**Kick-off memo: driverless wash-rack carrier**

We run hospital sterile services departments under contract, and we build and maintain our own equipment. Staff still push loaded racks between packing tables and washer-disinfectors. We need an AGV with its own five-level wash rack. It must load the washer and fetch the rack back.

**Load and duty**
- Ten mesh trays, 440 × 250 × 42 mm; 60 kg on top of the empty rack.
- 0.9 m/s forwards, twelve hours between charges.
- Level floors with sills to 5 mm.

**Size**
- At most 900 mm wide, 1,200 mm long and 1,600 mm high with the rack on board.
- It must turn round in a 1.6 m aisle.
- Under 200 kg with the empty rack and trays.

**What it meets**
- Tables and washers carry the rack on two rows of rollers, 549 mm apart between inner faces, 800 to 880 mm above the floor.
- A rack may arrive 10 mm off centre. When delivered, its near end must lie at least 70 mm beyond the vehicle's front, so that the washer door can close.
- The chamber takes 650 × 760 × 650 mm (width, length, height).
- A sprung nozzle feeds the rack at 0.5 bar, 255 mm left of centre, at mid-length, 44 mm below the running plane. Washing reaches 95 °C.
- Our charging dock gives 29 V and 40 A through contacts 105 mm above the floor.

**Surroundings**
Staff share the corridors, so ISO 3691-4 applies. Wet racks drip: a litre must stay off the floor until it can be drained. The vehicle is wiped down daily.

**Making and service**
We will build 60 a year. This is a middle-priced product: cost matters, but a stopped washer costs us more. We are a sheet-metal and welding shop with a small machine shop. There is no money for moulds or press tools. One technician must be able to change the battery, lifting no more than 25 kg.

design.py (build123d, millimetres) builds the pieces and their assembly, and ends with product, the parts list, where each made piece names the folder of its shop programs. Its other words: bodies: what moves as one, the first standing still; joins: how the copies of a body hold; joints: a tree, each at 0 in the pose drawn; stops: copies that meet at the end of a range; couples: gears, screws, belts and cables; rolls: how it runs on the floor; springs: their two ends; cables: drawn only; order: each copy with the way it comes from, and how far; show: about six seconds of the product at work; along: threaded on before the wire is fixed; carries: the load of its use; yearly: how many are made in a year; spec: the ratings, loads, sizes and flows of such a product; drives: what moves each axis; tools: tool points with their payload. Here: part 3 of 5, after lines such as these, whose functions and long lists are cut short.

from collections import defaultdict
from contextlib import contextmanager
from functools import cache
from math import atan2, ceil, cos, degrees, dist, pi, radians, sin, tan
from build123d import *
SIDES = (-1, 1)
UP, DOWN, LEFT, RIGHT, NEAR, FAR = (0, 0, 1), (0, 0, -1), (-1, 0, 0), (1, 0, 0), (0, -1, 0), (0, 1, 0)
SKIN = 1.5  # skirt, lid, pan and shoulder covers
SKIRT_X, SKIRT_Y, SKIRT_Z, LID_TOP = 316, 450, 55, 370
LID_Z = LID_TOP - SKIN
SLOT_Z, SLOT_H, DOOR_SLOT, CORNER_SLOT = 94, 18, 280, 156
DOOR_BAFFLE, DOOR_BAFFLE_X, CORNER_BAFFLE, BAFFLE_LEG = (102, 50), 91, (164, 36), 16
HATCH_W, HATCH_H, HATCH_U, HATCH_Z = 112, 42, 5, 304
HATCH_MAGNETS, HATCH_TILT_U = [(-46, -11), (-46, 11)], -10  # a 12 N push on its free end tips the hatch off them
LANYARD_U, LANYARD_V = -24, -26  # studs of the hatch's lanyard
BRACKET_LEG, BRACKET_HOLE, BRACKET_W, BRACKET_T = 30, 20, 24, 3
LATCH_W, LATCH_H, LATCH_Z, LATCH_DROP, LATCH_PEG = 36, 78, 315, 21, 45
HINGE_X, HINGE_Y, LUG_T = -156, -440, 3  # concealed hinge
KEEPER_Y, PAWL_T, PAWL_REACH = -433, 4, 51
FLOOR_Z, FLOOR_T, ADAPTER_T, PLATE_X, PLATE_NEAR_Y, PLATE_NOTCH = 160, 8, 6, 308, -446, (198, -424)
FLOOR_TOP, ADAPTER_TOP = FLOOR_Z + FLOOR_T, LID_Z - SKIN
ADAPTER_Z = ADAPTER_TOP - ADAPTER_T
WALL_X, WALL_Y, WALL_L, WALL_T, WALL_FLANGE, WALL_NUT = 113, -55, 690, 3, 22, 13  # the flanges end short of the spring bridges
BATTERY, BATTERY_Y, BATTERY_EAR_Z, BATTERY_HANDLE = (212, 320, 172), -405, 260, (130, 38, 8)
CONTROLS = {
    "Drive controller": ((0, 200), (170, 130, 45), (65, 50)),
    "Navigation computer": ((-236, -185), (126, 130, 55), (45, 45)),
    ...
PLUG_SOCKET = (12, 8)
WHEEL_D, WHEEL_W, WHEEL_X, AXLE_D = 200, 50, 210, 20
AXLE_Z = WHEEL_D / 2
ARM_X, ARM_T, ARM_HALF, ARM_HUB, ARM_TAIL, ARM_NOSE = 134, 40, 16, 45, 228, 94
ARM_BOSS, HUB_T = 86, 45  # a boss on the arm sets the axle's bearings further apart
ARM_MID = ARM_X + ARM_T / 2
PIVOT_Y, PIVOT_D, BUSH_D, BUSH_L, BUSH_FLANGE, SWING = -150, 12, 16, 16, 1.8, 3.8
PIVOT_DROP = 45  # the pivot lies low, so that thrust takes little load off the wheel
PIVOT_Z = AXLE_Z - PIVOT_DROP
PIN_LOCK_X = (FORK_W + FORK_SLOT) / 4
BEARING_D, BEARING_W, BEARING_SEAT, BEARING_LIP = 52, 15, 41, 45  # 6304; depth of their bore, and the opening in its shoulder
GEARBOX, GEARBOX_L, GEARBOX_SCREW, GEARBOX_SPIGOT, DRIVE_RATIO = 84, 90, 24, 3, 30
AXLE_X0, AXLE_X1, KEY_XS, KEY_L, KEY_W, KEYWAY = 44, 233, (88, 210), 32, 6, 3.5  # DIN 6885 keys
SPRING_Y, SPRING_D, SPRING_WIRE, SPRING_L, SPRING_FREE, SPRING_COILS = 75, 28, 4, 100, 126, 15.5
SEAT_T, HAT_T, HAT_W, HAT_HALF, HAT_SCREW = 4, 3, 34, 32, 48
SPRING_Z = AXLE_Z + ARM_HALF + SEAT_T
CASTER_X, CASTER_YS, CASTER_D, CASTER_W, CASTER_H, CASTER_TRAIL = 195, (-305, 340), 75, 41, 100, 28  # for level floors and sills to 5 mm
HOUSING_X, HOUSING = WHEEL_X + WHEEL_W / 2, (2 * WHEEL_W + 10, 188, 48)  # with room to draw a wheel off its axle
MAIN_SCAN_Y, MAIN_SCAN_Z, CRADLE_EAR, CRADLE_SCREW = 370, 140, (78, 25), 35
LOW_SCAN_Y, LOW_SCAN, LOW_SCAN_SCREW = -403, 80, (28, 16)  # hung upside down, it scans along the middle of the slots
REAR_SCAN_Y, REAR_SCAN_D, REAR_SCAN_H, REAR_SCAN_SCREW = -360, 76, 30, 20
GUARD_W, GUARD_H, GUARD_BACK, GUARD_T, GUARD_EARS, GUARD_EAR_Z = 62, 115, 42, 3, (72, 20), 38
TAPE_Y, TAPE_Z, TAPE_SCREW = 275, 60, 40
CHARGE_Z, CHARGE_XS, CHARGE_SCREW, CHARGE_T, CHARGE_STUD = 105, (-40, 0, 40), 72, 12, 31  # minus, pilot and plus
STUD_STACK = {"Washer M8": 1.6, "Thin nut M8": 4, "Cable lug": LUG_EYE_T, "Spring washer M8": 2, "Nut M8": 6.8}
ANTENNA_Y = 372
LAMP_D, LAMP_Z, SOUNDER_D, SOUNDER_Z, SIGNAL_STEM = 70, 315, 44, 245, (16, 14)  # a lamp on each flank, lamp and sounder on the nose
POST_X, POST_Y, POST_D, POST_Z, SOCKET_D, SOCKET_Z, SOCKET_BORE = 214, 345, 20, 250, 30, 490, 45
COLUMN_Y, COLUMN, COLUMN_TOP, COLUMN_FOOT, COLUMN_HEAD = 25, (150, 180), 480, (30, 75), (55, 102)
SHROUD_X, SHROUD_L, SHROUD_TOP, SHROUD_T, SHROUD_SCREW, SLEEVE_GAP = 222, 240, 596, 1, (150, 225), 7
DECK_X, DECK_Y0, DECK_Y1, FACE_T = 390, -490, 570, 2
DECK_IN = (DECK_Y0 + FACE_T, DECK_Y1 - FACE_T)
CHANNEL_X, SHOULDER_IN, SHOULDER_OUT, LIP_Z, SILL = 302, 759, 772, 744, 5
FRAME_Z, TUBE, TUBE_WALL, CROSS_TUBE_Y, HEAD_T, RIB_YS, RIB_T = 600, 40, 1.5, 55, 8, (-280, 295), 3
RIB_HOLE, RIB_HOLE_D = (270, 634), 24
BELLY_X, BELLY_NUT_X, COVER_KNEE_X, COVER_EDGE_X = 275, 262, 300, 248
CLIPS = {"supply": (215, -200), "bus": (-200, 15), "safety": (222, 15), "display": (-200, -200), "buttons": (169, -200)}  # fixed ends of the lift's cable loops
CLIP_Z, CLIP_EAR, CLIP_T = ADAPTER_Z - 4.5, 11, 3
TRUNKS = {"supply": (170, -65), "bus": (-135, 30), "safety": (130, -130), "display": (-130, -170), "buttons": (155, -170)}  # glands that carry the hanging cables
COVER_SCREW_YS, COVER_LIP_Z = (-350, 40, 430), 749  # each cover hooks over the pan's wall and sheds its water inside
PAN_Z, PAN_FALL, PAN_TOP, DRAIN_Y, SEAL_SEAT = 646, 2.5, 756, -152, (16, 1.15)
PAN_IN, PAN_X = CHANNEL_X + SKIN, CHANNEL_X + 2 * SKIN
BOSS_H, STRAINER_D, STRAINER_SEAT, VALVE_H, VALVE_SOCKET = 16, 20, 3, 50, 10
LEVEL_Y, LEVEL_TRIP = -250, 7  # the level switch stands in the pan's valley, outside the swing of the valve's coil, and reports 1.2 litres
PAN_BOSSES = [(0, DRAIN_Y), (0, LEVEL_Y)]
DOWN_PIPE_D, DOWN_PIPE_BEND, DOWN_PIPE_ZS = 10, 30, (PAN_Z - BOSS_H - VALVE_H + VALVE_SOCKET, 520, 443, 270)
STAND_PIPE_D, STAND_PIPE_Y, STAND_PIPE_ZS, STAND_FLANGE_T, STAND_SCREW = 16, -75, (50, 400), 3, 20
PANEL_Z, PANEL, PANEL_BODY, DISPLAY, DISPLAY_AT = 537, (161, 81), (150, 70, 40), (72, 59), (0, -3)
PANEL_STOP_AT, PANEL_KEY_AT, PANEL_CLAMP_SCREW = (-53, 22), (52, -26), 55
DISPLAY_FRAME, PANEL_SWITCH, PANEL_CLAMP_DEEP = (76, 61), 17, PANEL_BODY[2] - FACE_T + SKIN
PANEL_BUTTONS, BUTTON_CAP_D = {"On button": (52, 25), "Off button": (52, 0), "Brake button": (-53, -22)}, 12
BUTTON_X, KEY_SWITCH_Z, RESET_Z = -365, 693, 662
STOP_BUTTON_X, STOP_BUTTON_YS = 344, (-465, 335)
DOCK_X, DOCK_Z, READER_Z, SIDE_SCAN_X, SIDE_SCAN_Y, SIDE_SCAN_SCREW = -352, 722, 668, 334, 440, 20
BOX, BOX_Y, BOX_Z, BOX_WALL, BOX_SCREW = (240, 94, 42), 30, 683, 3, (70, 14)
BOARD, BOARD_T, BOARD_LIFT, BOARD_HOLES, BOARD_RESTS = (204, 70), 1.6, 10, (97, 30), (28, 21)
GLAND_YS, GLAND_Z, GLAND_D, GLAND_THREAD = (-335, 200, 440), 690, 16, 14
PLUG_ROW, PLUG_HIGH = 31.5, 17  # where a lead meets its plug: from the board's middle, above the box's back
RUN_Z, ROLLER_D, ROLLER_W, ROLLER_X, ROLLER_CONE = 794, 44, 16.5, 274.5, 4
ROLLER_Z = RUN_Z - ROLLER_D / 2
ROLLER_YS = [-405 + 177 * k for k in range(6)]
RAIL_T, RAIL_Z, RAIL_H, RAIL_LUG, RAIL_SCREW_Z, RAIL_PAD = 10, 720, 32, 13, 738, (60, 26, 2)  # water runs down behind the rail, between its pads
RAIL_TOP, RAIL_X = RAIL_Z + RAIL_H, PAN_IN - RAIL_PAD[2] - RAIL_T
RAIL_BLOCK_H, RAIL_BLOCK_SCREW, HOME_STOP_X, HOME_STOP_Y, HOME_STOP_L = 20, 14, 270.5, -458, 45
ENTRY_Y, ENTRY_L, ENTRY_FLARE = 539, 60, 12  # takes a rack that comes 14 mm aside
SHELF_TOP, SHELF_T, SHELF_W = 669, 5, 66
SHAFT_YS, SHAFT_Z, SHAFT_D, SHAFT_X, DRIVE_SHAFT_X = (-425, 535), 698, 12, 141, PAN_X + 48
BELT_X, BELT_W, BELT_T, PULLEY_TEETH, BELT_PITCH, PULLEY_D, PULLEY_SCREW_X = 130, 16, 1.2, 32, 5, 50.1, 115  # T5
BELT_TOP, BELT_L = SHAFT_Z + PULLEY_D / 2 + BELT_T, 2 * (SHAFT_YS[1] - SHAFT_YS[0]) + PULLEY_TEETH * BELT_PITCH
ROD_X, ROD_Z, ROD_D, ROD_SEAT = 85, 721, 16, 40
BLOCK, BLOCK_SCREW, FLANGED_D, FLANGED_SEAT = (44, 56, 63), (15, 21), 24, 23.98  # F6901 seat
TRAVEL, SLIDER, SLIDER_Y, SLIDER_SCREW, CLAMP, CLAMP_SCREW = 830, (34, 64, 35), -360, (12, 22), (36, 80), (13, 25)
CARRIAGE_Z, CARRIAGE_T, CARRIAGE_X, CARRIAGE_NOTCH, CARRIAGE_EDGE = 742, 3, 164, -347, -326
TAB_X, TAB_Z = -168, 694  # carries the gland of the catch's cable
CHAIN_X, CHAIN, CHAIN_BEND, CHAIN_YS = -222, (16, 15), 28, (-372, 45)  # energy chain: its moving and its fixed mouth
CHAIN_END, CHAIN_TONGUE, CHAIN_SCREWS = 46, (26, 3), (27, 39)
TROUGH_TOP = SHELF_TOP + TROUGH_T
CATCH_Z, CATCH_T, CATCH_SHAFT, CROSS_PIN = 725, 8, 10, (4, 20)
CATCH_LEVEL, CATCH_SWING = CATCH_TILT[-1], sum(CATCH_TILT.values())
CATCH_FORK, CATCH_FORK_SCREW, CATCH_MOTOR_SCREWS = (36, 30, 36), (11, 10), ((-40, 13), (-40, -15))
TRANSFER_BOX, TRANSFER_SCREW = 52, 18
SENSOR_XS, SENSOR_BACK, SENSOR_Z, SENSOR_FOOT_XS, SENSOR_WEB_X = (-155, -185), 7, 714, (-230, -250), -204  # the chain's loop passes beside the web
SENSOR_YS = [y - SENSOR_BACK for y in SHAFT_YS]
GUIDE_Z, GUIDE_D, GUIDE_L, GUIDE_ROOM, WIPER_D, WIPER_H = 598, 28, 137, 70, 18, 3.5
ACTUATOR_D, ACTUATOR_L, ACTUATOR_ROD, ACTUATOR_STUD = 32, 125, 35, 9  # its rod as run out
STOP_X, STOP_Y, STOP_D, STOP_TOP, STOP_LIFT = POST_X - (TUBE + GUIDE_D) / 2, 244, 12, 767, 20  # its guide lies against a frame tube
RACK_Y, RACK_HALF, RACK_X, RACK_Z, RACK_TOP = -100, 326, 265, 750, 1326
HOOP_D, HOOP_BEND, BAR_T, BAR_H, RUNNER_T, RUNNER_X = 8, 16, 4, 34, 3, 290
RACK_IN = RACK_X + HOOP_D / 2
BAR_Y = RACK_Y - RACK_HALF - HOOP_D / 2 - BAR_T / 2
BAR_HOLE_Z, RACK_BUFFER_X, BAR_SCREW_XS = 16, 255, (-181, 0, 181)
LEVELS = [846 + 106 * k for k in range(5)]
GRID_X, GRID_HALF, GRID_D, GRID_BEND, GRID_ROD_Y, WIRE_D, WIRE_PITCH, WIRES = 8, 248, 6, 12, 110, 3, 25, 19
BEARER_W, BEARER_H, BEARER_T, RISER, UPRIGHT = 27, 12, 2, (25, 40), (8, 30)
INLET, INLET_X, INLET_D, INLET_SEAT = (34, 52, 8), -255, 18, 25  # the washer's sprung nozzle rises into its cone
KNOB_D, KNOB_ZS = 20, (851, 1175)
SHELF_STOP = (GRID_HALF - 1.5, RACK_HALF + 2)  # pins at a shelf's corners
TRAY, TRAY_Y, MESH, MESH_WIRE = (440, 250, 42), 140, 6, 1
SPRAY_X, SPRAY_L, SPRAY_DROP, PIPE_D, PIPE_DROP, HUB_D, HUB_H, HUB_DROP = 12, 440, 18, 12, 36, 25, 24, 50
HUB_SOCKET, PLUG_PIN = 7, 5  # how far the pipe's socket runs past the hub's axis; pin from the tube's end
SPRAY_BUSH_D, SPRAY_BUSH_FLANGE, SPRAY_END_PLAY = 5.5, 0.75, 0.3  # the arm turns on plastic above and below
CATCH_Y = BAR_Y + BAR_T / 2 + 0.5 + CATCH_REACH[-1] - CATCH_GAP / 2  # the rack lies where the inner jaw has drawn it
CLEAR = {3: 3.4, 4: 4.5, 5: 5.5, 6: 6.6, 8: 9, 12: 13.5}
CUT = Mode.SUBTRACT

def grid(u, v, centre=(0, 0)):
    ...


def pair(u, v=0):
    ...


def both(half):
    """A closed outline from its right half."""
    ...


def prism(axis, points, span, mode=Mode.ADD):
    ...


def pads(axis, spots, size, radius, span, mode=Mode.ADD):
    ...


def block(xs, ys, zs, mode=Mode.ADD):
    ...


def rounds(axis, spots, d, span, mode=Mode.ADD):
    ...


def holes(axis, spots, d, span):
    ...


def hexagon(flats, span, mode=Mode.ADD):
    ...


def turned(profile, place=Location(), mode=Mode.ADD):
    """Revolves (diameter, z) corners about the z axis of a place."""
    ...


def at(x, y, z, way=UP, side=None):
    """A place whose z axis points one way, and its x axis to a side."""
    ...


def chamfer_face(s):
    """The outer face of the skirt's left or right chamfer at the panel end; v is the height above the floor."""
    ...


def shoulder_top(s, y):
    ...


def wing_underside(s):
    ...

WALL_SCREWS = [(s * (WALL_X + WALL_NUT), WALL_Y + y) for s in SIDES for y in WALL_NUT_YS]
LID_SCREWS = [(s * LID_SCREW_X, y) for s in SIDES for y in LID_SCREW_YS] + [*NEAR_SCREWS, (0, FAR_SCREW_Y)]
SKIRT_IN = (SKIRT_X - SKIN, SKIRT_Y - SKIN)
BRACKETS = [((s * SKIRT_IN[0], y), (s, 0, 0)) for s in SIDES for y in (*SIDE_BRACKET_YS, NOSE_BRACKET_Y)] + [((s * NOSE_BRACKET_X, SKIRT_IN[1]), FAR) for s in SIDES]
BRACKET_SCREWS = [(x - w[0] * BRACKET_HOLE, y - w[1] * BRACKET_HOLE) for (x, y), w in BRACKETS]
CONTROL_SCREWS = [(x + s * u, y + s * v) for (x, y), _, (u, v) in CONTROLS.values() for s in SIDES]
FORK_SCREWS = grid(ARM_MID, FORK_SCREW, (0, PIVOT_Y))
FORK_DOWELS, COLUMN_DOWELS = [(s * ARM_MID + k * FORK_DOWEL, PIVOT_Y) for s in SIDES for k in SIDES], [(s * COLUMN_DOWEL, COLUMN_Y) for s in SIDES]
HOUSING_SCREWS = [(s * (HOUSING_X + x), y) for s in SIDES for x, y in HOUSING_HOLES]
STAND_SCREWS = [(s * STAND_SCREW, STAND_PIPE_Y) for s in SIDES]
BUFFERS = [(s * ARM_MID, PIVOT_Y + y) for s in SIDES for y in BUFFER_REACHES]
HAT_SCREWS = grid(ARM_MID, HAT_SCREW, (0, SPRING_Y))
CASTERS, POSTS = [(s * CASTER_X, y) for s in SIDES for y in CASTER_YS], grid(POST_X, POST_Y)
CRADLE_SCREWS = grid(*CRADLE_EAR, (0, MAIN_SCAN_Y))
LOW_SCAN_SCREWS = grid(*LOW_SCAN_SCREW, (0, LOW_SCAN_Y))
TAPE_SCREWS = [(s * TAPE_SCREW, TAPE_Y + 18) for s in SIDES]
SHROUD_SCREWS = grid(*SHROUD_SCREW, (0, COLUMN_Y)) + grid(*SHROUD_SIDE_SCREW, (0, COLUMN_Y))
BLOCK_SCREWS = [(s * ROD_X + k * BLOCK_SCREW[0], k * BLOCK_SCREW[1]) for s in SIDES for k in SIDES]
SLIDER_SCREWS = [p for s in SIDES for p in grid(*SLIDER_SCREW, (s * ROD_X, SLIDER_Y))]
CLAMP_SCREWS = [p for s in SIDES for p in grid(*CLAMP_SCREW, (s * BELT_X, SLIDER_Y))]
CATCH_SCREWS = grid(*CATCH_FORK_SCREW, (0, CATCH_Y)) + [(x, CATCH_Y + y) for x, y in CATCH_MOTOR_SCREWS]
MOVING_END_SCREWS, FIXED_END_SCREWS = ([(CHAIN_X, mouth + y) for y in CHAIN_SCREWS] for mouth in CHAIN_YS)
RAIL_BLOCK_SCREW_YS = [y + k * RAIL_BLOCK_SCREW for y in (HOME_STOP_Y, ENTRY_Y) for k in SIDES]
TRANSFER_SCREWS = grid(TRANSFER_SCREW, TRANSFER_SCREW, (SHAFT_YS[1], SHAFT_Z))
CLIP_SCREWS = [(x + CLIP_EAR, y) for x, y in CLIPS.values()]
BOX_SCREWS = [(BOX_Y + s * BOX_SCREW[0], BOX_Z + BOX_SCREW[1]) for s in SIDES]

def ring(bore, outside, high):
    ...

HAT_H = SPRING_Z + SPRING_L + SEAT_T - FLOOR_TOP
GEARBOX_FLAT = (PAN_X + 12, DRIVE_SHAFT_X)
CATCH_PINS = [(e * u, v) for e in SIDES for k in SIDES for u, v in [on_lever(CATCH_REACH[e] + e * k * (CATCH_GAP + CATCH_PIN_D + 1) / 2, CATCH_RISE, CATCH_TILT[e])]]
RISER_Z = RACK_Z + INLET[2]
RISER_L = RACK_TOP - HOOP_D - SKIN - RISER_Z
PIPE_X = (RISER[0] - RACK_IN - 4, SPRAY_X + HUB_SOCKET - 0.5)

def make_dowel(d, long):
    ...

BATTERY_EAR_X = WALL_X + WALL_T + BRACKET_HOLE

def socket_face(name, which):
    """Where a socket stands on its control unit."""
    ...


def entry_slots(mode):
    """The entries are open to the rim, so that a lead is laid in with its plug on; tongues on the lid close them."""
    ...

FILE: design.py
@cache
def make_control_box():
    w, h, deep = BOX
    with BuildPart() as box:
        pads("z", [(0, 0)], (w, h), 6, (0, deep - BOX_WALL))
        pads("z", [(0, 0)], (w - 2 * BOX_WALL, h - 2 * BOX_WALL), 3, (BOX_WALL, deep), CUT)
        rounds("z", grid(*BOARD_HOLES) + grid(*BOARD_RESTS), 7, (BOX_WALL, BOARD_LIFT))
        holes("z", grid(*BOARD_HOLES), 2.3, (BOX_WALL / 2, BOARD_LIFT))
        rounds("z", pair(*BOX_SCREW), 10, (BOX_WALL, 6))
        holes("z", pair(*BOX_SCREW), 4, (0, 5.5))
        pads("z", grid(w / 2 - 6, h / 2 - 6), (9, 9), 3, (BOX_WALL, deep - BOX_WALL))
        holes("z", grid(w / 2 - 6, h / 2 - 6), 4, (deep - 15, deep))
        entry_slots(CUT)
    return box.part


@cache
def make_control_box_lid():
    w, h, deep = BOX
    with BuildPart() as lid:
        pads("z", [(0, 0)], (w, h), 6, (deep - BOX_WALL, deep))
        entry_slots(Mode.ADD)
        holes("z", grid(w / 2 - 6, h / 2 - 6), CLEAR[4], (deep - BOX_WALL, deep))
    return lid.part


@cache
def make_drain_valve():
    with BuildPart() as valve:
        pads("z", [(0, 0)], (32, 32), 4, (-36, 0))
        rounds("x", [(0, -18)], 30, (-56, -16))  # coil
        rounds("z", [(0, 0)], 12, (0, 10))
        hexagon(19, (-VALVE_H, -36))  # compression fitting
        holes("z", [(0, 0)], DOWN_PIPE_D, (-VALVE_H, VALVE_SOCKET - VALVE_H))
        holes("z", [(0, 0)], 7, (-VALVE_H, 10))
    return valve.part


@cache
def make_level_switch():
    tip = BOSS_H + LEVEL_TRIP
    with BuildPart() as switch:
        turned([(0, -26), (16, -26), (16, 0), (12, 0), (12, 10), (8, 10), (8, tip - 4), (0, tip)])
        hexagon(19, (-8, 0))
    return switch.part


@cache
def make_shaft_seal():
    """It turns with the shaft; its lip presses on the pan's wall round the hole."""
    bore = SHAFT_D - 0.3
    with BuildPart() as seal:
        turned([(bore, 1.2), (14, 1.2), (17.4, -0.2), (18, 0.3), (14.6, 2), (18, 2.4), (16, 4.5), (bore, 4.5)])
    return seal.part


@cache
def make_stop_actuator():
    with BuildPart() as actuator:
        turned([(0, -ACTUATOR_L), (ACTUATOR_D, -ACTUATOR_L, 2), (ACTUATOR_D, 0), (20, 0), (20, 10), (10.3, 10), (10.3, -30 - STOP_LIFT), (0, -30 - STOP_LIFT)])
        pads("z", pair(ACTUATOR_D / 2), (5, ACTUATOR_D), 0, (-16, -6), CUT)  # spanner flats
    return actuator.part


@cache
def make_stop_wiper():
    with BuildPart() as wiper:
        turned([(STOP_D + 2, 0), (WIPER_D + 0.2, 0), (WIPER_D + 0.2, WIPER_H), (STOP_D + 3, WIPER_H), (STOP_D - 0.2, WIPER_H + 1.5), (STOP_D - 0.2, WIPER_H + 0.5), (STOP_D + 2, 2)])
    return wiper.part


@cache
def make_stop_actuator_rod():
    tip = ACTUATOR_ROD + ACTUATOR_STUD
    with BuildPart() as push_rod:
        turned([(0, -30), (10, -30), (10, ACTUATOR_ROD), (6, ACTUATOR_ROD), (6, tip), (0, tip)])
    return push_rod.part


@cache
def make_belt_pulley():
    w = BELT_W / 2 + 0.5
    with BuildPart() as pulley:
        with BuildSketch(Plane.XY.offset(-w)):
            Circle(PULLEY_D / 2)
            with PolarLocations(PULLEY_D / 2, PULLEY_TEETH):
                Rectangle(2.5, 2.4, mode=CUT)
        extrude(amount=2 * w)
        rounds("z", [(0, 0)], 55, (w, w + 1))
        turned([(0, -w), (55, -w), (55, -w - 1), (30, -w - 1), (30, -w - 12), (16, -w - 12), (16, -w - 13), (0, -w - 13)])
        holes("z", [(0, 0)], SHAFT_D + 0.02, (-w - 13, w + 1))
        holes("x", [(0, PULLEY_SCREW_X - BELT_X)], 5, (0, 15))
    return pulley.part


@cache
def make_timing_belt():
    span = SHAFT_YS[1] - SHAFT_YS[0]
    with BuildPart() as belt:
        with BuildSketch():
            SlotCenterToCenter(span, PULLEY_D + 2 * BELT_T)
            SlotCenterToCenter(span, PULLEY_D, mode=CUT)
        extrude(amount=BELT_W / 2, both=True)
    return belt.part


@cache
def make_belt_clamp():
    with BuildPart() as clamp:
        pads("z", [(0, 0)], CLAMP, 0, (-8, 0))
        pads("z", [(0, 0)], (BELT_W + 0.5, CLAMP[1]), 0, (-BELT_T, 0), CUT)
        holes("z", grid(*CLAMP_SCREW), 4, (-8, 0))
    return clamp.part


ROD_YS = (SHAFT_YS[0] + BLOCK[1] / 2 - ROD_SEAT, SHAFT_YS[1] - BLOCK[1] / 2 + ROD_SEAT - 2)
ROD_L = ROD_YS[1] - ROD_YS[0]


@cache
def make_guide_rod():
    return make_dowel(ROD_D, ROD_L)


@cache
def make_rod_buffer():
    return ring(ROD_D - 0.5, 24, 4)


@cache
def make_transfer_gearmotor():
    with BuildPart() as unit:
        pads("z", [(0, 0)], (TRANSFER_BOX, TRANSFER_BOX), 6, (0, 52))
        for d, span in ((48, (-120, -TRANSFER_BOX / 2)), (42, (-145, -120)), (36, (-162, -145))):  # motor, brake, encoder
            rounds("x", [(0, 28)], d, span)
        holes("z", [(0, 0)], 20.2, (0, 52))
        holes("z", grid(TRANSFER_SCREW, TRANSFER_SCREW), 4, (0, 10))
    return unit.part


@cache
def make_transfer_gear_output():
    with BuildPart() as sleeve:
        add(ring(SHAFT_D + 0.04, 20, 50).moved(Pos(0, 0, 1)))
        block((SHAFT_D / 2 - 0.98, 7), (-4, 4), (GEARBOX_FLAT[0] - PAN_X + 1, 51))
    return sleeve.part


@cache
def make_catch_gearmotor():
    top = CARRIAGE_Z - CATCH_Z
    with BuildPart() as unit:
        pads("x", [(-2, 0)], (46, 2 * top), 3, (-60, -20))
        rounds("y", [(-40, -1)], 30, (-85, -25))
        rounds("x", [(0, 0)], 26, (-62, -60))  # absolute encoder on the output shaft
        holes("x", [(0, 0)], CATCH_SHAFT + 0.1, (-34, -20))
        holes("z", CATCH_MOTOR_SCREWS, 4, (top - 10, top))
    return unit.part


@cache
def make_catch_gear_output():
    with BuildPart() as shaft:
        rounds("x", [(0, 0)], CATCH_SHAFT - 0.02, (-34, 18))
        holes("z", [(0, 0)], CROSS_PIN[0], (-CATCH_SHAFT, CATCH_SHAFT))
    return shaft.part


@cache
def make_mesh_tray():
    """Welded wire mesh: long wires, cross wires on them, rings round both, and a rim."""
    (w, long, high), d = TRAY, MESH_WIRE
    steps = lambda size: [MESH * (k - (size // MESH - 1) / 2) for k in range(size // MESH)]
    x, y = w / 2 - 3, long / 2 - 3
    with BuildPart() as cross:
        prism("x", both([(y, d), (y, high - 4), (y - d, high - 4), (y - d, 2 * d)]), (-d / 2, d / 2))
    with BuildPart() as lengthwise:
        prism("y", both([(x, 0), (x, high - 4), (x - d, high - 4), (x - d, d)]), (-d / 2, d / 2))
    with BuildPart() as hoop:
        pads("z", [(0, 0)], (2 * (x + d), 2 * (y + d)), 9, (0, d))
        pads("z", [(0, 0)], (2 * x, 2 * y), 8, (0, d), CUT)
    with BuildPart() as rim:
        pads("z", [(0, 0)], (w, long), 11, (high - 4, high))
        pads("z", [(0, 0)], (w - 8, long - 8), 7, (high - 4, high), CUT)
    wires = [Pos(u, 0, 0) * cross.part for u in steps(w - 20)] + [Pos(0, v, 0) * lengthwise.part for v in steps(long - 20)]
    return Compound([rim.part, *wires, *(Pos(0, 0, z) * hoop.part for z in range(2, high - 6, MESH))])


# Where each copy lies, the body that carries it and the step that brings it
places, bodies, joins, order = defaultdict(list), defaultdict(list), [], []
benches, carriers = [order], ["base"]


def copy_of(name, place, body=None):
    places[name].append(place)
    copy = f"{name}-{len(places[name])}"
    bodies[body or carriers[-1]].append(copy)
    return copy


def step(copies, way, travel=80, **how):
    benches[-1].append({"put": copies, **({"from": list(way), "travel": travel} if way else {}), **how})
    return copies


def put(name, spots, way=None, travel=80, body=None, join=None, **how):
    """Copies of a piece, brought in from one way; screws and the like come along their own axis."""
    spots = spots if isinstance(spots, list) else [spots]
    copies = [copy_of(name, spot, body) for spot in spots]
    joins.extend([copy, other, join[-1]] for copy in copies for other in (join or ())[:-1])
    ways = [way or tuple(round(v, 4) for v in Plane(spot).z_dir) for spot in spots]
    for one in dict.fromkeys(ways):
        step([c for c, w in zip(copies, ways) if w == one], one if benches[-1] and not how else None, travel, **how)
    return copies


def unit(parts, way, travel=80):
    """The parts of one bought unit, (name, place, body) each, brought in together."""
    return step([copy_of(*part) for part in parts], way, travel)


@contextmanager
def on(body):
    carriers.append(body)
    yield
    carriers.pop()


@contextmanager
def aside(name, way, travel, **how):
    benches.append([])
    yield
    order.append({"group": name, "steps": benches.pop()})
    step(["@" + name], way, travel, **how)


def facing(spots, z, way=UP):
    return [at(x, y, z, way) for x, y in spots]


def back(way):
    return tuple(-v for v in way)


HANDS = {-1: "left", 1: "right"}
SWING_ARMS = {-1: "Left swing arm", 1: "Right swing arm"}


def bracket(place, way):
    with aside(f"bracket {len(places['Angle bracket']) + 1}", way, 80):
        angle = put("Angle bracket", place)
        put("Clinch nut M5", place * at(-BRACKET_T, 0, -BRACKET_HOLE, LEFT), travel=30, join=(*angle, "press"))

def build_drive_unit(s):
    out, inward, arm, wheel = (s, 0, 0), (-s, 0, 0), f"{HANDS[s]} arm", f"{HANDS[s]} wheel"
    axial = lambda x, way=out, y=0, z=0: at(s * x, y, AXLE_Z + z, way)
    key = lambda x: at(s * x, AXLE_D / 2 - KEYWAY, AXLE_Z, FAR)
    fork = put("Pivot fork", at(s * ARM_MID, PIVOT_Y, PIVOT_Z, UP, out), DOWN)
    put("Cap screw M8x25", facing([p for p in FORK_SCREWS if p[0] * s > 0], FLOOR_TOP))
    put("Swing buffer", facing([p for p in BUFFERS if p[0] * s > 0], FLOOR_Z), DOWN)
    with on(arm), aside(f"{HANDS[s]} drive unit", DOWN, 220):
        lever = put(SWING_ARMS[s], axial(ARM_X))
        put("Pivot bush", [axial(ARM_X, inward, PIVOT_Y, -PIVOT_DROP), axial(ARM_X + ARM_T, out, PIVOT_Y, -PIVOT_DROP)], join=(*lever, "press"))
        for deep in (BEARING_SEAT - BEARING_W, GEARBOX_SPIGOT):
            seat = axial(ARM_X + deep)
            unit([("Axle bearing outer ring", seat), ("Axle bearing inner ring", seat, wheel)], inward)
            if deep > BEARING_W:
                put("Outer spacer", axial(ARM_X + GEARBOX_SPIGOT + BEARING_W), inward)
                put("Inner spacer", axial(ARM_X + GEARBOX_SPIGOT + BEARING_W), inward, body=wheel)
        put("Wheel axle", axial(AXLE_X0), out, 200, wheel)
        put("Axle key", [key(x) for x in KEY_XS], body=wheel)
        unit([("Wheel gearmotor", axial(ARM_X)), ("Wheel gear output", axial(ARM_X), wheel)], inward, 120)
        put("Cap screw M6x55", [axial(ARM_X + HUB_T, out, y, z) for y, z in grid(GEARBOX_SCREW, GEARBOX_SCREW)])
        put("Spring seat", at(s * ARM_MID, SPRING_Y, AXLE_Z + ARM_HALF))
        put("Cap screw M6x45", at(s * ARM_MID, SPRING_Y, AXLE_Z - ARM_HALF, DOWN))
        with on(wheel):
            put("Drive wheel", axial(WHEEL_X - WHEEL_W / 2), travel=100)
            ends = ((ARM_X - GEARBOX_L - 2, inward, -4), (WHEEL_X + WHEEL_W / 2, out, 4))
            put("End washer", [axial(x, way) for x, way, _ in ends])
            put("Cap screw M8x20, thread lock", [axial(x + t, way) for x, way, t in ends])
    put("Pivot pin", axial(ARM_MID - 32.5, out, PIVOT_Y, -PIVOT_DROP), travel=120, join=(*fork, "press"))
    put("Set screw M5x8, thread lock", at(s * (ARM_MID + PIN_LOCK_X), PIVOT_Y, PIVOT_Z - PIVOT_D / 2 - 8, DOWN))
    put("Suspension spring", at(s * ARM_MID, SPRING_Y, SPRING_Z), travel=260)
    with aside(f"{HANDS[s]} spring bridge", UP, 220):
        put("Spring bridge", at(s * ARM_MID, SPRING_Y, FLOOR_TOP))
        put("Spring seat", at(s * ARM_MID, SPRING_Y, FLOOR_TOP + HAT_H, DOWN))
        put("Cap screw M6x12, thread lock", at(s * ARM_MID, SPRING_Y, FLOOR_TOP + HAT_H + HAT_T))
    put("Cap screw M6x12, thread lock", facing([p for p in HAT_SCREWS if p[0] * s > 0], FLOOR_TOP + HAT_T))
    put("Wheel housing", at(s * HOUSING_X, 0, FLOOR_TOP, UP, out), travel=220)
    put("Button screw M4x8, thread lock", facing([p for p in HOUSING_SCREWS if p[0] * s > 0], FLOOR_TOP + SKIN))


def build_chassis():
    put("Floor plate", at(0, 0, FLOOR_Z))
    dowels = facing(FORK_DOWELS[::2], FLOOR_TOP, DOWN) + facing(COLUMN_DOWELS[::2], FLOOR_Z)
    diamonds = facing(FORK_DOWELS[1::2], FLOOR_Z, DOWN) + facing(COLUMN_DOWELS[1::2], FLOOR_TOP)
    for name, pins in (("Dowel pin", dowels), ("Diamond pin", diamonds)):  # one of each to a pair, so that their distance may stray
        put(name, pins, travel=30, join=("Floor plate-1", "press"))
    for s in SIDES:
        screws, ear_y = [p for p in WALL_SCREWS if p[0] * s > 0], BATTERY_Y + BRACKET_T
        with aside(f"{HANDS[s]} wall", UP, 220):
            wall = put("Chassis wall", at(s * WALL_X, WALL_Y, FLOOR_TOP, UP, (s, 0, 0)))
            nuts = facing(screws, FLOOR_TOP + WALL_T) + facing(screws, ADAPTER_Z - WALL_T, DOWN) + [at(s * WALL_X, ear_y + BRACKET_HOLE, BATTERY_EAR_Z, (-s, 0, 0))]
            put("Clinch nut M5", nuts, travel=30, join=(*wall, "press"))
            bracket(at(s * (WALL_X + WALL_T), ear_y, BATTERY_EAR_Z, (-s, 0, 0), NEAR), (s, 0, 0))
            put("Cap screw M5x10, thread lock", at(s * (WALL_X + WALL_T + BRACKET_T), ear_y + BRACKET_HOLE, BATTERY_EAR_Z, (s, 0, 0)))
        put("Cap screw M5x16", facing(screws, FLOOR_Z, DOWN))
    for name, (centre, *_) in CONTROLS.items():
        put(name, at(*centre, FLOOR_TOP), travel=220)
    put("Cap screw M4x16", facing(CONTROL_SCREWS, FLOOR_Z, DOWN))
    for s in SIDES:
        build_drive_unit(s)
    put("Caster post", facing(CASTERS, CASTER_H), DOWN)
    put("Cap screw M12x25, thread lock", facing(CASTERS, FLOOR_TOP))
    for k, (x, y) in enumerate(CASTERS, 1):
        top = at(x, y, CASTER_H)
        unit([("Caster head", top), ("Caster fork", top, f"caster {k}"), ("Caster wheel", at(x, y + CASTER_TRAIL, CASTER_D / 2, RIGHT), f"caster wheel {k}")], DOWN, 120)
    for (x, y), way in BRACKETS:
        bracket(at(x, y, FLOOR_Z, UP, way), DOWN)
    put("Cap screw M5x10, thread lock", facing(BRACKET_SCREWS, FLOOR_Z - BRACKET_T, DOWN))


def build_base_electrics():
    with aside("safety scanner", DOWN, 180):
        put("Scanner cradle", at(0, MAIN_SCAN_Y, MAIN_SCAN_Z))
        put("Safety scanner", at(0, MAIN_SCAN_Y, MAIN_SCAN_Z), travel=100)
        put("Cap screw M5x10, thread lock", facing([(s * CRADLE_SCREW, MAIN_SCAN_Y) for s in SIDES], MAIN_SCAN_Z - 3, DOWN))
    put("Cap screw M5x10, thread lock", facing(CRADLE_SCREWS, FLOOR_Z - 3, DOWN))
    put("Low scanner", at(0, LOW_SCAN_Y, FLOOR_Z), DOWN, 160)
    put("Cap screw M4x16", facing(LOW_SCAN_SCREWS, FLOOR_TOP))
    with aside("tape sensor", DOWN, 160):
        put("Tape bracket", at(0, TAPE_Y, TAPE_Z))
        put("Tape sensor", at(0, TAPE_Y - 20, TAPE_Z), DOWN)
        put("Button screw M4x12, nylon patch", facing([(s * TAPE_SCREW, TAPE_Y - 20) for s in SIDES], TAPE_Z + 3))
    put("Cap screw M5x10, thread lock", facing(TAPE_SCREWS, FLOOR_Z - 3, DOWN))
    with aside("stand pipe", DOWN, 300):
        stand = put("Stand pipe", at(0, STAND_PIPE_Y, STAND_PIPE_ZS[0]))
        put("Pipe flange", at(0, STAND_PIPE_Y, FLOOR_Z), DOWN, 130, join=(*stand, "weld"))
    put("Button screw M4x10, nylon patch", facing(STAND_SCREWS, FLOOR_Z - STAND_FLANGE_T, DOWN))
    put("Battery pack", at(0, BATTERY_Y, FLOOR_TOP), NEAR, 400)
    put("Cap screw M5x10, thread lock", [at(s * BATTERY_EAR_X, BATTERY_Y, BATTERY_EAR_Z, NEAR) for s in SIDES])


LANYARD_STUDS = [chamfer_face(-1).location * at(HATCH_U + LANYARD_U, HATCH_Z + v, -deep, DOWN) for v, deep in ((0, SKIN), (LANYARD_V, 2 * SKIN))]
STUD_YS = {name: SKIRT_IN[1] - CHARGE_T - sum(list(STUD_STACK.values())[:k]) for k, name in enumerate(STUD_STACK)}


def signal(name, place):
    put(name, place, travel=40)
    put("Panel nut M16", place * at(0, 0, -SKIN, DOWN), travel=40)


def build_skirt():
    with on("door"), aside("battery door", NEAR, 80):
        door = put("Battery door", at(0, -SKIRT_Y, 0, NEAR))
        put("Hinge lug", [at(HINGE_X, HINGE_Y, z) for z in (FLOOR_TOP, ADAPTER_Z - LUG_T - 1.5)], FAR, join=(*door, "weld"))
        put("Door baffle", facing(pair(DOOR_BAFFLE_X, -SKIRT_IN[1]), SLOT_Z - SLOT_H / 2), FAR, join=(*door, "glue"))
        latch = at(0, -SKIRT_Y, LATCH_Z, NEAR)
        unit([("Latch housing", latch), ("Latch lever", latch, "latch")], NEAR)
        put("Panel nut M16", at(0, -SKIRT_IN[1], LATCH_Z, FAR))
        put("Latch pawl", at(0, KEEPER_Y + PAWL_T, LATCH_Z, NEAR), FAR, body="latch")
        put("Pawl washer", at(0, KEEPER_Y + PAWL_T, LATCH_Z, FAR), body="latch")
        put("Button screw M4x10, nylon patch", at(0, KEEPER_Y + PAWL_T + 1, LATCH_Z, FAR), body="latch")
    put("Hinge pin", at(HINGE_X, HINGE_Y, FLOOR_Z), DOWN, 130, join=("Floor plate-1", "press"))
    with aside("adapter plate", UP, 80):
        put("Adapter plate", at(0, 0, ADAPTER_Z))
        put("Cable clip", facing(CLIPS.values(), CLIP_Z), DOWN, 30)
        put("Button screw M4x8, thread lock", facing(CLIP_SCREWS, ADAPTER_Z - CLIP_T, DOWN), travel=30)
    put("Countersunk screw M5x12", facing(WALL_SCREWS, ADAPTER_TOP))
    put("Hinge pin", at(HINGE_X, HINGE_Y, ADAPTER_TOP, DOWN), UP, join=("Adapter plate-1", "press"))
    put("Post bush", facing(POSTS, ADAPTER_TOP))
    for s in SIDES:
        face = chamfer_face(s)
        outward, inward = tuple(round(v, 4) for v in face.z_dir), tuple(round(-v, 4) for v in face.z_dir)
        with aside(f"{HANDS[s]} skirt", (s, 0, 0), 200):
            skirt = put(f"{HANDS[s].title()} skirt", Location())
            if s < 0:
                spot = face.location * Pos(HATCH_U, HATCH_Z, 0)
                frame = put("Hatch frame", spot * Pos(0, 0, -SKIN), inward, 50, join=(*skirt, "weld"))
                put("Lanyard stud", LANYARD_STUDS[1], travel=30, join=(*frame, "weld"))
                magnets = put("Hatch magnet", [spot * at(u, v, -SKIN, DOWN) for u, v in HATCH_MAGNETS], travel=30, join=(*frame, "glue"))
                with aside("hatch", outward, 40):
                    hatch = put("Service hatch", spot, join=(*magnets, "magnet"))
                    put("Lanyard stud", LANYARD_STUDS[0], travel=30, join=(*hatch, "weld"))
            put("Corner baffle", face.location * at(0, SLOT_Z - SLOT_H / 2, -SKIN, FAR), inward, 50, join=(*skirt, "glue"))
            signal("Signal lamp", at(s * SKIRT_X, 0, LAMP_Z, (s, 0, 0)))
    with aside("upper nose", FAR, 300):
        put("Upper nose", Location())
        signal("Signal lamp", at(0, SKIRT_Y, LAMP_Z, FAR))
        signal("Warning sounder", at(0, SKIRT_Y, SOUNDER_Z, FAR))
    with aside("lower nose", FAR, 300):
        put("Lower nose", Location())
        with aside("charging contacts", NEAR, 60):
            put("Contact block", at(0, SKIRT_IN[1], CHARGE_Z, NEAR))
            put("Charging contact", [at(x, SKIRT_IN[1], CHARGE_Z, FAR) for x in CHARGE_XS])
            for name, y in STUD_YS.items():
                put(name, [at(x, y, CHARGE_Z, NEAR) for x in CHARGE_XS[::2]])
                put("Pilot lug" if name == "Cable lug" else name, at(CHARGE_XS[1], y, CHARGE_Z, NEAR))
        put("Button screw M5x16", [at(s * CHARGE_SCREW, SKIRT_Y, CHARGE_Z, FAR) for s in SIDES])
    put("Button screw M5x8, thread lock", [at(x + w[0] * SKIN, y + w[1] * SKIN, FLOOR_Z - BRACKET_HOLE, w) for (x, y), w in BRACKETS])
    for way in (RIGHT, LEFT):
        put("Shroud half", at(0, COLUMN_Y, ADAPTER_TOP, UP, way), travel=260)
    put("Button screw M4x8, thread lock", facing(SHROUD_SCREWS, ADAPTER_TOP + SHROUD_T))
    put("Lid shim", at(0, 0, ADAPTER_TOP))
    with aside("lid", UP, 260):
        lid = put("Skirt lid", at(0, 0, LID_Z))
        put("Lid seal", at(0, 0, LID_Z), travel=30, join=(*lid, "glue"))
        put("Scanner guard", at(0, REAR_SCAN_Y, LID_TOP))
        put("Rear scanner", at(0, REAR_SCAN_Y, LID_TOP + GUARD_T), travel=130)
        put("Button screw M4x12, nylon patch", facing([(s * REAR_SCAN_SCREW, REAR_SCAN_Y) for s in SIDES], LID_Z, DOWN))
        put("Antenna", at(0, ANTENNA_Y, LID_TOP))
        put("Sensor nut M12", at(0, ANTENNA_Y, LID_Z, DOWN))
    put("Button screw M4x10, nylon patch", facing(LID_SCREWS, LID_TOP))


def weld_deck():
    """TIG welds throughout, dressed and passivated afterwards. The pan's end seams are closed before the shelves cover them."""
    middle, tube_z = sum(DECK_IN) / 2, FRAME_Z + TUBE / 2
    tubes = put("Frame tube", at(-POST_X, middle, tube_z, FAR, RIGHT))
    crosses = put("Cross tube", [at(0, COLUMN_Y + s * CROSS_TUBE_Y, tube_z, RIGHT, UP) for s in SIDES], RIGHT, join=(*tubes, "weld"))
    tubes += put("Frame tube", at(POST_X, middle, tube_z, FAR, LEFT), RIGHT, join=(*crosses, "weld"))
    put("Head plate", at(0, COLUMN_Y, FRAME_Z - HEAD_T), DOWN, join=(*crosses, "weld"))
    for x, y in POSTS:
        put("Post socket", at(x, y, SOCKET_Z, UP, FAR if y < 0 else NEAR), DOWN, join=(tubes[x > 0], "weld"))
    ribs = put("Pan rib", [at(0, y, 0, NEAR) for y in RIB_YS], UP, join=(*tubes, "weld"))
    with aside("pan", UP, 130):
        pan = put("Drip pan", Location())
        put("Drain boss", facing(PAN_BOSSES, PAN_Z - BOSS_H), DOWN, join=(*pan, "weld"))
        guide = put("Stop guide", at(STOP_X, STOP_Y, GUIDE_Z), travel=130, join=(*pan, "weld"))
        put("Clinch nut M5", [at(s * PAN_X, y, RAIL_SCREW_Z, (s, 0, 0)) for s in SIDES for y in ROLLER_YS], join=(*pan, "press"))
    joins.extend([[*guide, tubes[1], "weld"], *([*pan, rib, "weld"] for rib in ribs)])
    with aside("belly", DOWN, 130):
        belly = put("Belly plate", at(0, 0, FRAME_Z - SKIN))
        put("Gland nut", facing(TRUNKS.values(), FRAME_Z), join=(*belly, "weld"))
        halves = [put("Sleeve half", at(0, COLUMN_Y, SOCKET_Z, UP, way), DOWN, join=(*belly, "weld"))[0] for way in (RIGHT, LEFT)]
    joins.extend([[*halves, "weld"], *([*belly, tube, "weld"] for tube in tubes)])
    face = put("Panel face", at(0, DECK_Y0, 0), NEAR, join=(*pan, *tubes, "weld"))
    put("Sill strip", at(0, DECK_Y0, LIP_Z - SILL), NEAR, join=(*face, "weld"))
    put("Transfer face", at(0, DECK_IN[1], 0), FAR, join=(*pan, *tubes, "weld"))
    shelves = put("Drive shelf", facing([(0, y) for y in SHAFT_YS], SHELF_TOP), travel=100, join=(*pan, "weld"))
    with aside("trough", UP, 100):
        trough = put("Chain trough", at(CHAIN_X, 0, SHELF_TOP), join=(*shelves, "weld"))
        put("Clinch nut M4", facing(FIXED_END_SCREWS, SHELF_TOP, DOWN), join=(*trough, "press"))
    put("Rail pad", [at(s * PAN_IN, y, RAIL_Z, (-s, 0, 0), (0, -s, 0)) for s in SIDES for y in ROLLER_YS], UP, join=(*pan, "weld"))


def build_transfer():
    near, far = SHAFT_YS
    on_shaft = lambda s, x, y: at(s * x, y, SHAFT_Z, (s, 0, 0), UP)
    bearing_x, shafts = ROD_X + BLOCK[0] / 2 - 4.5, {near: "idler shaft", far: "drive shaft"}

    def end_block(s, y, way):
        with aside(f"{HANDS[s]} {shafts[y]} block", way, 80):
            end = put("End block", at(s * ROD_X, y, SHELF_TOP, UP, RIGHT if y == near else LEFT))
            seat = on_shaft(s, bearing_x, y)
            joins.append([unit([("Shaft bearing outer ring", seat), ("Shaft bearing inner ring", seat, shafts[y])], (s, 0, 0))[0], *end, "press"])

    with aside("transfer guides", UP, 140):
        for s in SIDES:
            rod = put("Guide rod", at(s * ROD_X, ROD_YS[0], ROD_Z, FAR), UP)
            put("Carriage slider", at(s * ROD_X, SLIDER_Y, CARRIAGE_Z), NEAR, 140, "carriage")
            put("Rod buffer", [at(s * ROD_X, y + k * (BLOCK[1] / 2 + 4), ROD_Z, (0, -k, 0)) for y, k in ((near, 1), (far, -1))], join=(*rod, "press"))
            end_block(s, near, NEAR)
            end_block(s, far, FAR)
            put("Tension screw", at(s * ROD_X, ROD_YS[1] + 16, ROD_Z, FAR))
        with on("idler shaft"):
            put("Idler shaft", on_shaft(1, 0, near), travel=300)
            put("Belt pulley", [on_shaft(s, BELT_X, near) for s in SIDES], travel=60)
    spots = [(x, y + v) for y in SHAFT_YS for x, v in BLOCK_SCREWS]
    put("Thick washer M5", facing(spots, SHELF_TOP + BLOCK[2]))
    put("Cap screw M5x70, thread lock", facing(spots, SHELF_TOP + BLOCK[2] + 2), travel=100)
    put("Belt pulley", [on_shaft(s, BELT_X, far) for s in SIDES], UP, 120, "drive shaft")
    put("Timing belt", [at(s * BELT_X, (near + far) / 2, SHAFT_Z, RIGHT) for s in SIDES], in_place="threaded")
    seal = put("Shaft seal", at(PAN_IN, far, SHAFT_Z, LEFT), travel=30, body="drive shaft")
    put("Drive shaft", on_shaft(1, 0, far), travel=560, body="drive shaft", join=(*seal, "press"))
    for y in SHAFT_YS:
        put("Set screw M5x8, thread lock", [at(s * PULLEY_SCREW_X, y, SHAFT_Z + SHAFT_D / 2 + 7) for s in SIDES], body=shafts[y])
    unit([("Transfer gearmotor", at(PAN_X, far, SHAFT_Z, RIGHT)), ("Transfer gear output", on_shaft(1, PAN_X, far), "drive shaft")], RIGHT, 100)
    put("Button screw M4x10, nylon patch", [at(PAN_IN, y, z, LEFT) for y, z in TRANSFER_SCREWS], travel=30)
    for y in SENSOR_YS:
        with aside("home sensors" if y < 0 else "exit sensors", UP, 110):
            put("Sensor bracket", at(0, y, SHELF_TOP))
            for name, x in zip(("End switch", "Rack sensor"), SENSOR_XS):
                put(name, at(x, y, CARRIAGE_Z - 2))
                put("Sensor nut M12", [at(x, y, SENSOR_Z), at(x, y, SENSOR_Z - 2, DOWN)])
        put("Cap screw M5x8, thread lock", facing([(x, y) for x in SENSOR_FOOT_XS], SHELF_TOP + 2))
    with on("carriage"):
        top, pivot = CARRIAGE_Z + CARRIAGE_T, at(0, CATCH_Y, CATCH_Z) * Rot(-CATCH_LEVEL, 0, 0)
        for s in SIDES:
            put("Belt clamp", at(s * BELT_X, SLIDER_Y, BELT_TOP), path=[[0, 0, -3], [0, 30, -3], [s * 50, 30, -3], [s * 50, 30, 100]])
        put("Belt block", facing([(s * BELT_X, SLIDER_Y) for s in SIDES], CARRIAGE_Z))
        with aside("catch", UP, 90):
            put("Catch bearing", at(0, CATCH_Y, CARRIAGE_Z))
            with on("catch"), aside("catch lever", UP, 60):
                lever = put("Catch lever", pivot)
                put("Catch pin", [pivot * at(0, y, z, RIGHT) for y, z in CATCH_PINS], UP, join=(*lever, "weld"))
            unit([("Catch gearmotor", at(0, CATCH_Y, CATCH_Z)), ("Catch gear output", pivot, "catch")], LEFT)
            put("Cross pin", pivot * Pos(0, 0, -CROSS_PIN[1] / 2 - 1), travel=40, body="catch", join=(*lever, "Catch gear output-1", "press"))
            with aside("carriage plate", UP, 80):
                plate = put("Carriage plate", at(0, 0, CARRIAGE_Z))
                put("Clinch nut M4", facing(MOVING_END_SCREWS, top), join=(*plate, "press"))
                put("Chain bracket", at(CHAIN_X, CHAIN_YS[0], CARRIAGE_Z, DOWN, LEFT))
                put("Button screw M4x8, thread lock", facing(MOVING_END_SCREWS, CARRIAGE_Z - CHAIN_TONGUE[1], DOWN))
            put("Button screw M4x12, nylon patch", facing(CATCH_SCREWS, top))
            put("Cable gland", at(TAB_X - CARRIAGE_T, CHAIN_YS[0], TAB_Z, LEFT), travel=40)
            put("Gland nut", at(TAB_X, CHAIN_YS[0], TAB_Z, RIGHT), travel=30)
        put("Button screw M4x12, nylon patch", facing(SLIDER_SCREWS, top))
        put("Button screw M4x30", facing(CLAMP_SCREWS, top))
    put("Chain bracket", at(CHAIN_X, CHAIN_YS[1], TROUGH_TOP), travel=100)
    put("Button screw M4x8, thread lock", facing(FIXED_END_SCREWS, TROUGH_TOP + CHAIN_TONGUE[1]))


BOX_AT = at(-PAN_X, BOX_Y, BOX_Z, LEFT, NEAR)


def build_deck_fittings():
    for s in SIDES:
        inward, face = (-s, 0, 0), s * RAIL_X
        put("Roller rail", at(min(face, face + s * RAIL_T), 0, 0, RIGHT), UP)
        put("Button screw M5x16", [at(face, y, RAIL_SCREW_Z, inward) for y in ROLLER_YS], travel=30)
        for y in ROLLER_YS:
            put("Support roller", at(s * (ROLLER_X + ROLLER_W), y, ROLLER_Z, inward), body=f"roller {len(places['Support roller']) + 1}")
        put("Roller axle", [at(face, y, ROLLER_Z, inward) for y in ROLLER_YS])
        for name, y in (("Home stop", HOME_STOP_Y), ("Entry guide", ENTRY_Y)):  # the left ones are the right ones turned over
            put(name, at(face, y, RAIL_TOP + RAIL_BLOCK_H / 2, (0, 0, s), (s, 0, 0)), UP)
        put("Button screw M4x30", facing([(face + s * RAIL_T / 2, y) for y in RAIL_BLOCK_SCREW_YS], RAIL_TOP + RAIL_BLOCK_H))
    put("Cable gland", [at(-PAN_IN, y, GLAND_Z, RIGHT) for y in GLAND_YS], travel=40)
    put("Cable gland", facing(TRUNKS.values(), FRAME_Z - SKIN, DOWN))
    put("Grommet", at(RIB_HOLE[0], RIB_YS[1], RIB_HOLE[1], NEAR), FAR, 30)
    put("Gland nut", [at(-PAN_X, y, GLAND_Z, LEFT) for y in GLAND_YS])
    put("Drain seal", facing(PAN_BOSSES, PAN_Z - BOSS_H + SEAL_SEAT[1] / 2), DOWN, 160)
    put("Level switch", at(0, LEVEL_Y, PAN_Z - BOSS_H), DOWN, 160)
    put("Drain valve", at(0, DRAIN_Y, PAN_Z - BOSS_H), DOWN, 160)
    put("Drain strainer", at(0, DRAIN_Y, PAN_Z - STRAINER_SEAT), join=("Drain boss-1", "rests"), path=[[0, 0, 20], [45, 0, 20], [45, 0, 150]])
    guide = at(STOP_X, STOP_Y, GUIDE_Z)
    with aside("rack stop", DOWN, 300):
        unit([("Stop actuator", guide), ("Stop actuator rod", guide, "stop")], None)
        put("Stop pin", guide * Pos(0, 0, ACTUATOR_ROD), body="stop")  # screwed on with thread lock
    put("Stop wiper", guide * Pos(0, 0, GUIDE_L - WIPER_H), join=("Stop guide-1", "press"))
    with aside("control box", LEFT, 100):
        put("Control box", BOX_AT)
        put("Deck board", BOX_AT * Pos(0, 0, BOARD_LIFT))
        put("Board screw", [BOX_AT * Pos(u, v, BOARD_LIFT + BOARD_T) for u, v in grid(*BOARD_HOLES)])
        put("Control box lid", BOX_AT)
        put("Button screw M4x12, nylon patch", [BOX_AT * Pos(u, v, BOX[2]) for u, v in grid(BOX[0] / 2 - 6, BOX[1] / 2 - 6)])
    put("Button screw M4x6, nylon patch", [at(-PAN_IN, y, z, RIGHT) for y, z in BOX_SCREWS], travel=110)
    for name, z in (("Key switch", KEY_SWITCH_Z), ("Reset button", RESET_Z)):
        put(name, at(BUTTON_X, DECK_Y0, z, NEAR))
        put("Panel nut M16", at(BUTTON_X, DECK_IN[0], z, FAR))
    for name, z in (("Docking sensor", DOCK_Z), ("RFID reader", READER_Z)):
        put(name, at(DOCK_X, DECK_Y1 + 8, z, FAR))
        put("Sensor nut M12", [at(DOCK_X, DECK_Y1, z, FAR), at(DOCK_X, DECK_IN[1], z, NEAR)])
    put("Safety pad", at(0, DECK_Y1, 0), FAR, join=("Transfer face-1", "glue"))
    panel = at(0, DECK_Y0, PANEL_Z, NEAR)
    fittings = {"Operator panel": (0, 0), "Panel display": DISPLAY_AT, "Panel stop button": PANEL_STOP_AT, "Panel key switch": PANEL_KEY_AT, **PANEL_BUTTONS}
    bezels = [("Button bezel", spot) for spot in PANEL_BUTTONS.values()]
    unit([(name, panel * Pos(*spot)) for name, spot in (*fittings.items(), *bezels)], NEAR)
    put("Panel clamp", at(0, DECK_IN[0], PANEL_Z), FAR)
    put("Button screw M4x10, nylon patch", [at(s * PANEL_CLAMP_SCREW, DECK_IN[0] + PANEL_CLAMP_DEEP, PANEL_Z, FAR) for s in SIDES])
    hook = PAN_TOP - COVER_LIP_Z + 1
    for s in SIDES:
        with aside(f"{HANDS[s]} shoulder", None, 0, path=[[0, 0, hook], [s * 160, 0, hook]]):
            cover = put(f"{HANDS[s].title()} shoulder", Location())
            put("Clinch nut M4", facing([(s * BELLY_NUT_X, y) for y in COVER_SCREW_YS], FRAME_Z + SKIN), travel=20, join=(*cover, "press"))
            for y in STOP_BUTTON_YS:
                top = shoulder_top(s, y)
                unit([("Stop button collar", top.location), ("Stop button", top.location)], tuple(round(v, 4) for v in top.z_dir))
                put("Panel nut M16", top.location * at(0, 0, -SKIN, DOWN), travel=50)
            under = wing_underside(s).location
            put("Side scanner", under * Rot(0, 0, 0 if s > 0 else 180))
            put("Button screw M4x10, nylon patch", [under * at(k * SIDE_SCAN_SCREW, 0, -SKIN, DOWN) for k in SIDES], travel=30)
        put("Button screw M4x8, thread lock", facing([(s * BELLY_NUT_X, y) for y in COVER_SCREW_YS], FRAME_Z - SKIN, DOWN))


def build_deck():
    with on("deck"), aside("deck", UP, 480):
        weld_deck()
        build_transfer()
        build_deck_fittings()
        put("Guide post", facing(POSTS, POST_Z), DOWN)
        put("Post screw, thread lock", [at(x, y - k * (POST_D / 2 + 6), SOCKET_Z + SOCKET_BORE / 2, (0, -k, 0)) for x, y in POSTS for k in [y / POST_Y]], travel=30)
        unit([("Lift column", at(0, COLUMN_Y, FLOOR_TOP), "base"), ("Lift ram", at(0, COLUMN_Y, FRAME_Z - HEAD_T))], DOWN, 130)
        put("Cap screw M8x16", facing(grid(*COLUMN_HEAD, (0, COLUMN_Y)), FRAME_Z - HEAD_T - 6, DOWN))
        put("Down pipe", at(0, 0, 0, RIGHT), DOWN, 130, join=("Drain valve-1", "crimp"))  # by the ferrule of the valve's fitting
    put("Cap screw M8x20, thread lock", facing(grid(*COLUMN_FOOT, (0, COLUMN_Y)), FLOOR_Z, DOWN))

def build_rack():
    """TIG welds on the frame, stud welds for the shelf stops, resistance welds on the shelves; polished afterwards."""
    ends, rail_z = (BAR_Y, 2 * RACK_Y - BAR_Y), RACK_TOP - HOOP_D / 2
    with on("rack"), aside("rack", UP, 80):
        runners = put("Rack runner", at(-RACK_IN, RACK_Y, RACK_Z, UP, LEFT))
        bars = put("Rack bar", facing([(0, y) for y in ends], RACK_Z), join=(*runners, "weld"))
        runners += put("Rack runner", at(RACK_IN, RACK_Y, RACK_Z), RIGHT, join=(*bars, "weld"))
        hoops = [put("Side hoop", at(s * RACK_X, RACK_Y, RACK_Z, RIGHT), UP, join=(runner, "weld"))[0] for s, runner in zip(SIDES, runners)]
        riser_x = RISER[0] / 2 - RACK_IN
        with aside("riser", RIGHT, 60):
            riser = put("Water riser", at(riser_x, RACK_Y, RISER_Z + RISER_L / 2))
            cap = put("Riser cap", at(riser_x, RACK_Y, RISER_Z + RISER_L), join=(*riser, "weld"))
            put("Water inlet", at(INLET_X, RACK_Y, RACK_Z), DOWN, join=(*riser, "weld"))
        joins.extend([[*riser, runners[0], "weld"], [*cap, hoops[0], "weld"]])
        upright = put("Rack upright", at(RACK_X, RACK_Y, RACK_Z), LEFT, join=(runners[1], hoops[1], "weld"))
        put("Top rail", [at(0, RACK_Y + s * (RACK_HALF - HOOP_BEND - 4), rail_z, RIGHT) for s in SIDES], UP, join=(*hoops, "weld"))
        tops = [z - GRID_D / 2 for z in LEVELS]
        lefts = put("Left bearer", [at(HOOP_D / 2 - RACK_X, RACK_Y, z, UP, LEFT) for z in tops], RIGHT, join=(hoops[0], *riser, "weld"))
        rights = put("Right bearer", [at(RACK_X - HOOP_D / 2, RACK_Y, z) for z in tops], LEFT, join=(hoops[1], *upright, "weld"))
        for s, bearers in zip(SIDES, (lefts, rights)):
            for z, bearer in zip(tops, bearers):
                put("Shelf stop", facing([(GRID_X + s * SHELF_STOP[0], RACK_Y + e * SHELF_STOP[1]) for e in SIDES], z), travel=30, join=(bearer, "weld"))
        put("Feed pipe", [at(sum(PIPE_X) / 2, RACK_Y, z - PIPE_DROP, RIGHT, UP) for z in LEVELS[1:]], join=(*riser, "weld"))
        put("Ball knob", [at(RACK_IN, RACK_Y, z, RIGHT) for z in KNOB_ZS], travel=30)
        put("Code strip", at(0, BAR_Y + BAR_T / 2, RACK_Z + BAR_HOLE_Z), FAR)
        put("Button screw M4x8, thread lock", [at(x, BAR_Y - BAR_T / 2, RACK_Z + BAR_HOLE_Z, NEAR) for x in BAR_SCREW_XS])
        buffers = lambda out: [at(s * RACK_BUFFER_X, y + k * (BAR_T / 2 + out), RACK_Z + BAR_HOLE_Z, (0, k, 0)) for y, k in zip(ends, SIDES) for s in SIDES]
        put("Rack buffer", buffers(0))
        put("Button screw M4x10, nylon patch", buffers(5))
        for k, z in enumerate(LEVELS[1:], 1):
            put("Spray hub", at(SPRAY_X, RACK_Y, z - HUB_DROP), RIGHT)
            with on(f"spray arm {k}"), aside(f"spray arm {k}", UP, 40, turn={"at": [SPRAY_X, RACK_Y, z], "axis": list(UP), "angle": 90}):
                boss = put("Spray boss", at(SPRAY_X, RACK_Y, z - SPRAY_DROP))
                tube = put("Spray tube", at(SPRAY_X, RACK_Y, z - SPRAY_DROP, RIGHT, UP), travel=260, join=(*boss, "weld"))
                put("Spray plug", [at(SPRAY_X + s * SPRAY_L / 2, RACK_Y, z - SPRAY_DROP, (s, 0, 0), UP) for s in SIDES])
                put("Plug pin", [at(SPRAY_X + s * (SPRAY_L / 2 - PLUG_PIN), RACK_Y, z - SPRAY_DROP - PIPE_D / 2) for s in SIDES], travel=30, join=(*tube, "press"))
                put("Spray bush", at(SPRAY_X, RACK_Y, z - SPRAY_DROP + 8), travel=20, join=(*boss, "press"))
            put("Spray bolt", at(SPRAY_X, RACK_Y, z - SPRAY_DROP + 8 + SPRAY_BUSH_FLANGE + SPRAY_END_PLAY), travel=50)
            put("Nut M4", at(SPRAY_X, RACK_Y, z - HUB_DROP, DOWN), travel=25)  # locks the bolt, which leaves the arm its end play
        for k, z in enumerate(LEVELS):
            with aside(f"shelf {k + 1}", None, 0, path=[[0, 0, 9], [0, -700, 9]]):
                frame = put("Shelf frame", at(GRID_X, RACK_Y, z))
                rods = put("Shelf rod", [at(GRID_X, RACK_Y + s * GRID_ROD_Y, z, RIGHT) for s in SIDES], UP, join=(*frame, "weld"))
                xs = [GRID_X + WIRE_PITCH * (i - (WIRES - 1) / 2) for i in range(WIRES)]
                wires = put("Shelf wire", [at(x, RACK_Y, z + (GRID_D + WIRE_D) / 2, FAR) for x in xs], UP, join=(*frame, "weld"))
            joins.extend([*frame, bearer, "rests"] for bearer in (lefts[k], rights[k]))
            for s in SIDES:
                put("Mesh tray", at(0, RACK_Y + s * TRAY_Y, z + GRID_D / 2 + WIRE_D), (0, s, 0), 340, join=(wires[1], wires[-3], "rests"))


build_chassis()
build_base_electrics()
build_skirt()
build_deck()
build_rack()


# Cable ways
# Battery, drive supply and charging leads are single cores; the others hold their own return. Each comes ready-made, with keyed plugs. Cores and ties are left off
def lead(d, *runs, finish="black rubber"):
    """A cable along corners, each run (body, corner, corner, ...); between two runs it hangs free."""
    through = []
    for body, *corners in runs:
        corners = [Vector(*c) for c in corners]
        ways = [(b - a).normalized() for a, b in zip(corners, corners[1:])]
        wanted = [0, *(4.5 * d * tan(radians(a.get_angle(b)) / 2) for a, b in zip(ways, ways[1:])), 0]
        shares = [min(1, 0.98 * (b - a).length / (u + v + 1e-6)) for a, b, u, v in zip(corners, corners[1:], wanted, wanted[1:])]
        reach = [w * min(shares[max(k - 1, 0):k + 1]) for k, w in enumerate(wanted)]
        for k, way in enumerate(ways):
            through += [[body, [round(v, 1) for v in p], [round(v, 3) for v in way]] for p in (corners[k] + way * reach[k], corners[k + 1] - way * reach[k + 1])]
    return {"d": d, "finish": finish, "through": through}


def square(start, **moves):
    """Corners from a start, one coordinate changing at a time: x1=..., z2=..."""
    corners = [tuple(start)]
    for key, value in moves.items():
        corners.append(tuple(value if axis == key[0] else v for axis, v in zip("xyz", corners[-1])))
    return corners


def port(name, which):
    """Where a lead leaves its plug on a control unit."""
    return tuple(Vector(*CONTROLS[name][0], FLOOR_TOP) + socket_face(name, which).offset(PLUG_SOCKET[1]).origin)


def run(start, end, turns, z=None):
    """Corners from a start to an end: up to a height, along the axes named in turns, and down."""
    moves = {**({"z0": z} if z else {}), **{f"{axis}1": end["xyz".index(axis)] for axis in turns + "z"}}
    corners = square(start, **moves)
    return [start, *(b for a, b in zip(corners, corners[1:]) if dist(a, b) > 0.01)]


GAP_Z, UNDER_Z, TRUNK_Z, LANE_X, ARCH_Z, PLUG_X = FRAME_Z + TUBE + 6.5, FRAME_Z + 22, FRAME_Z + 33, -368, 750, -PAN_X - PLUG_HIGH
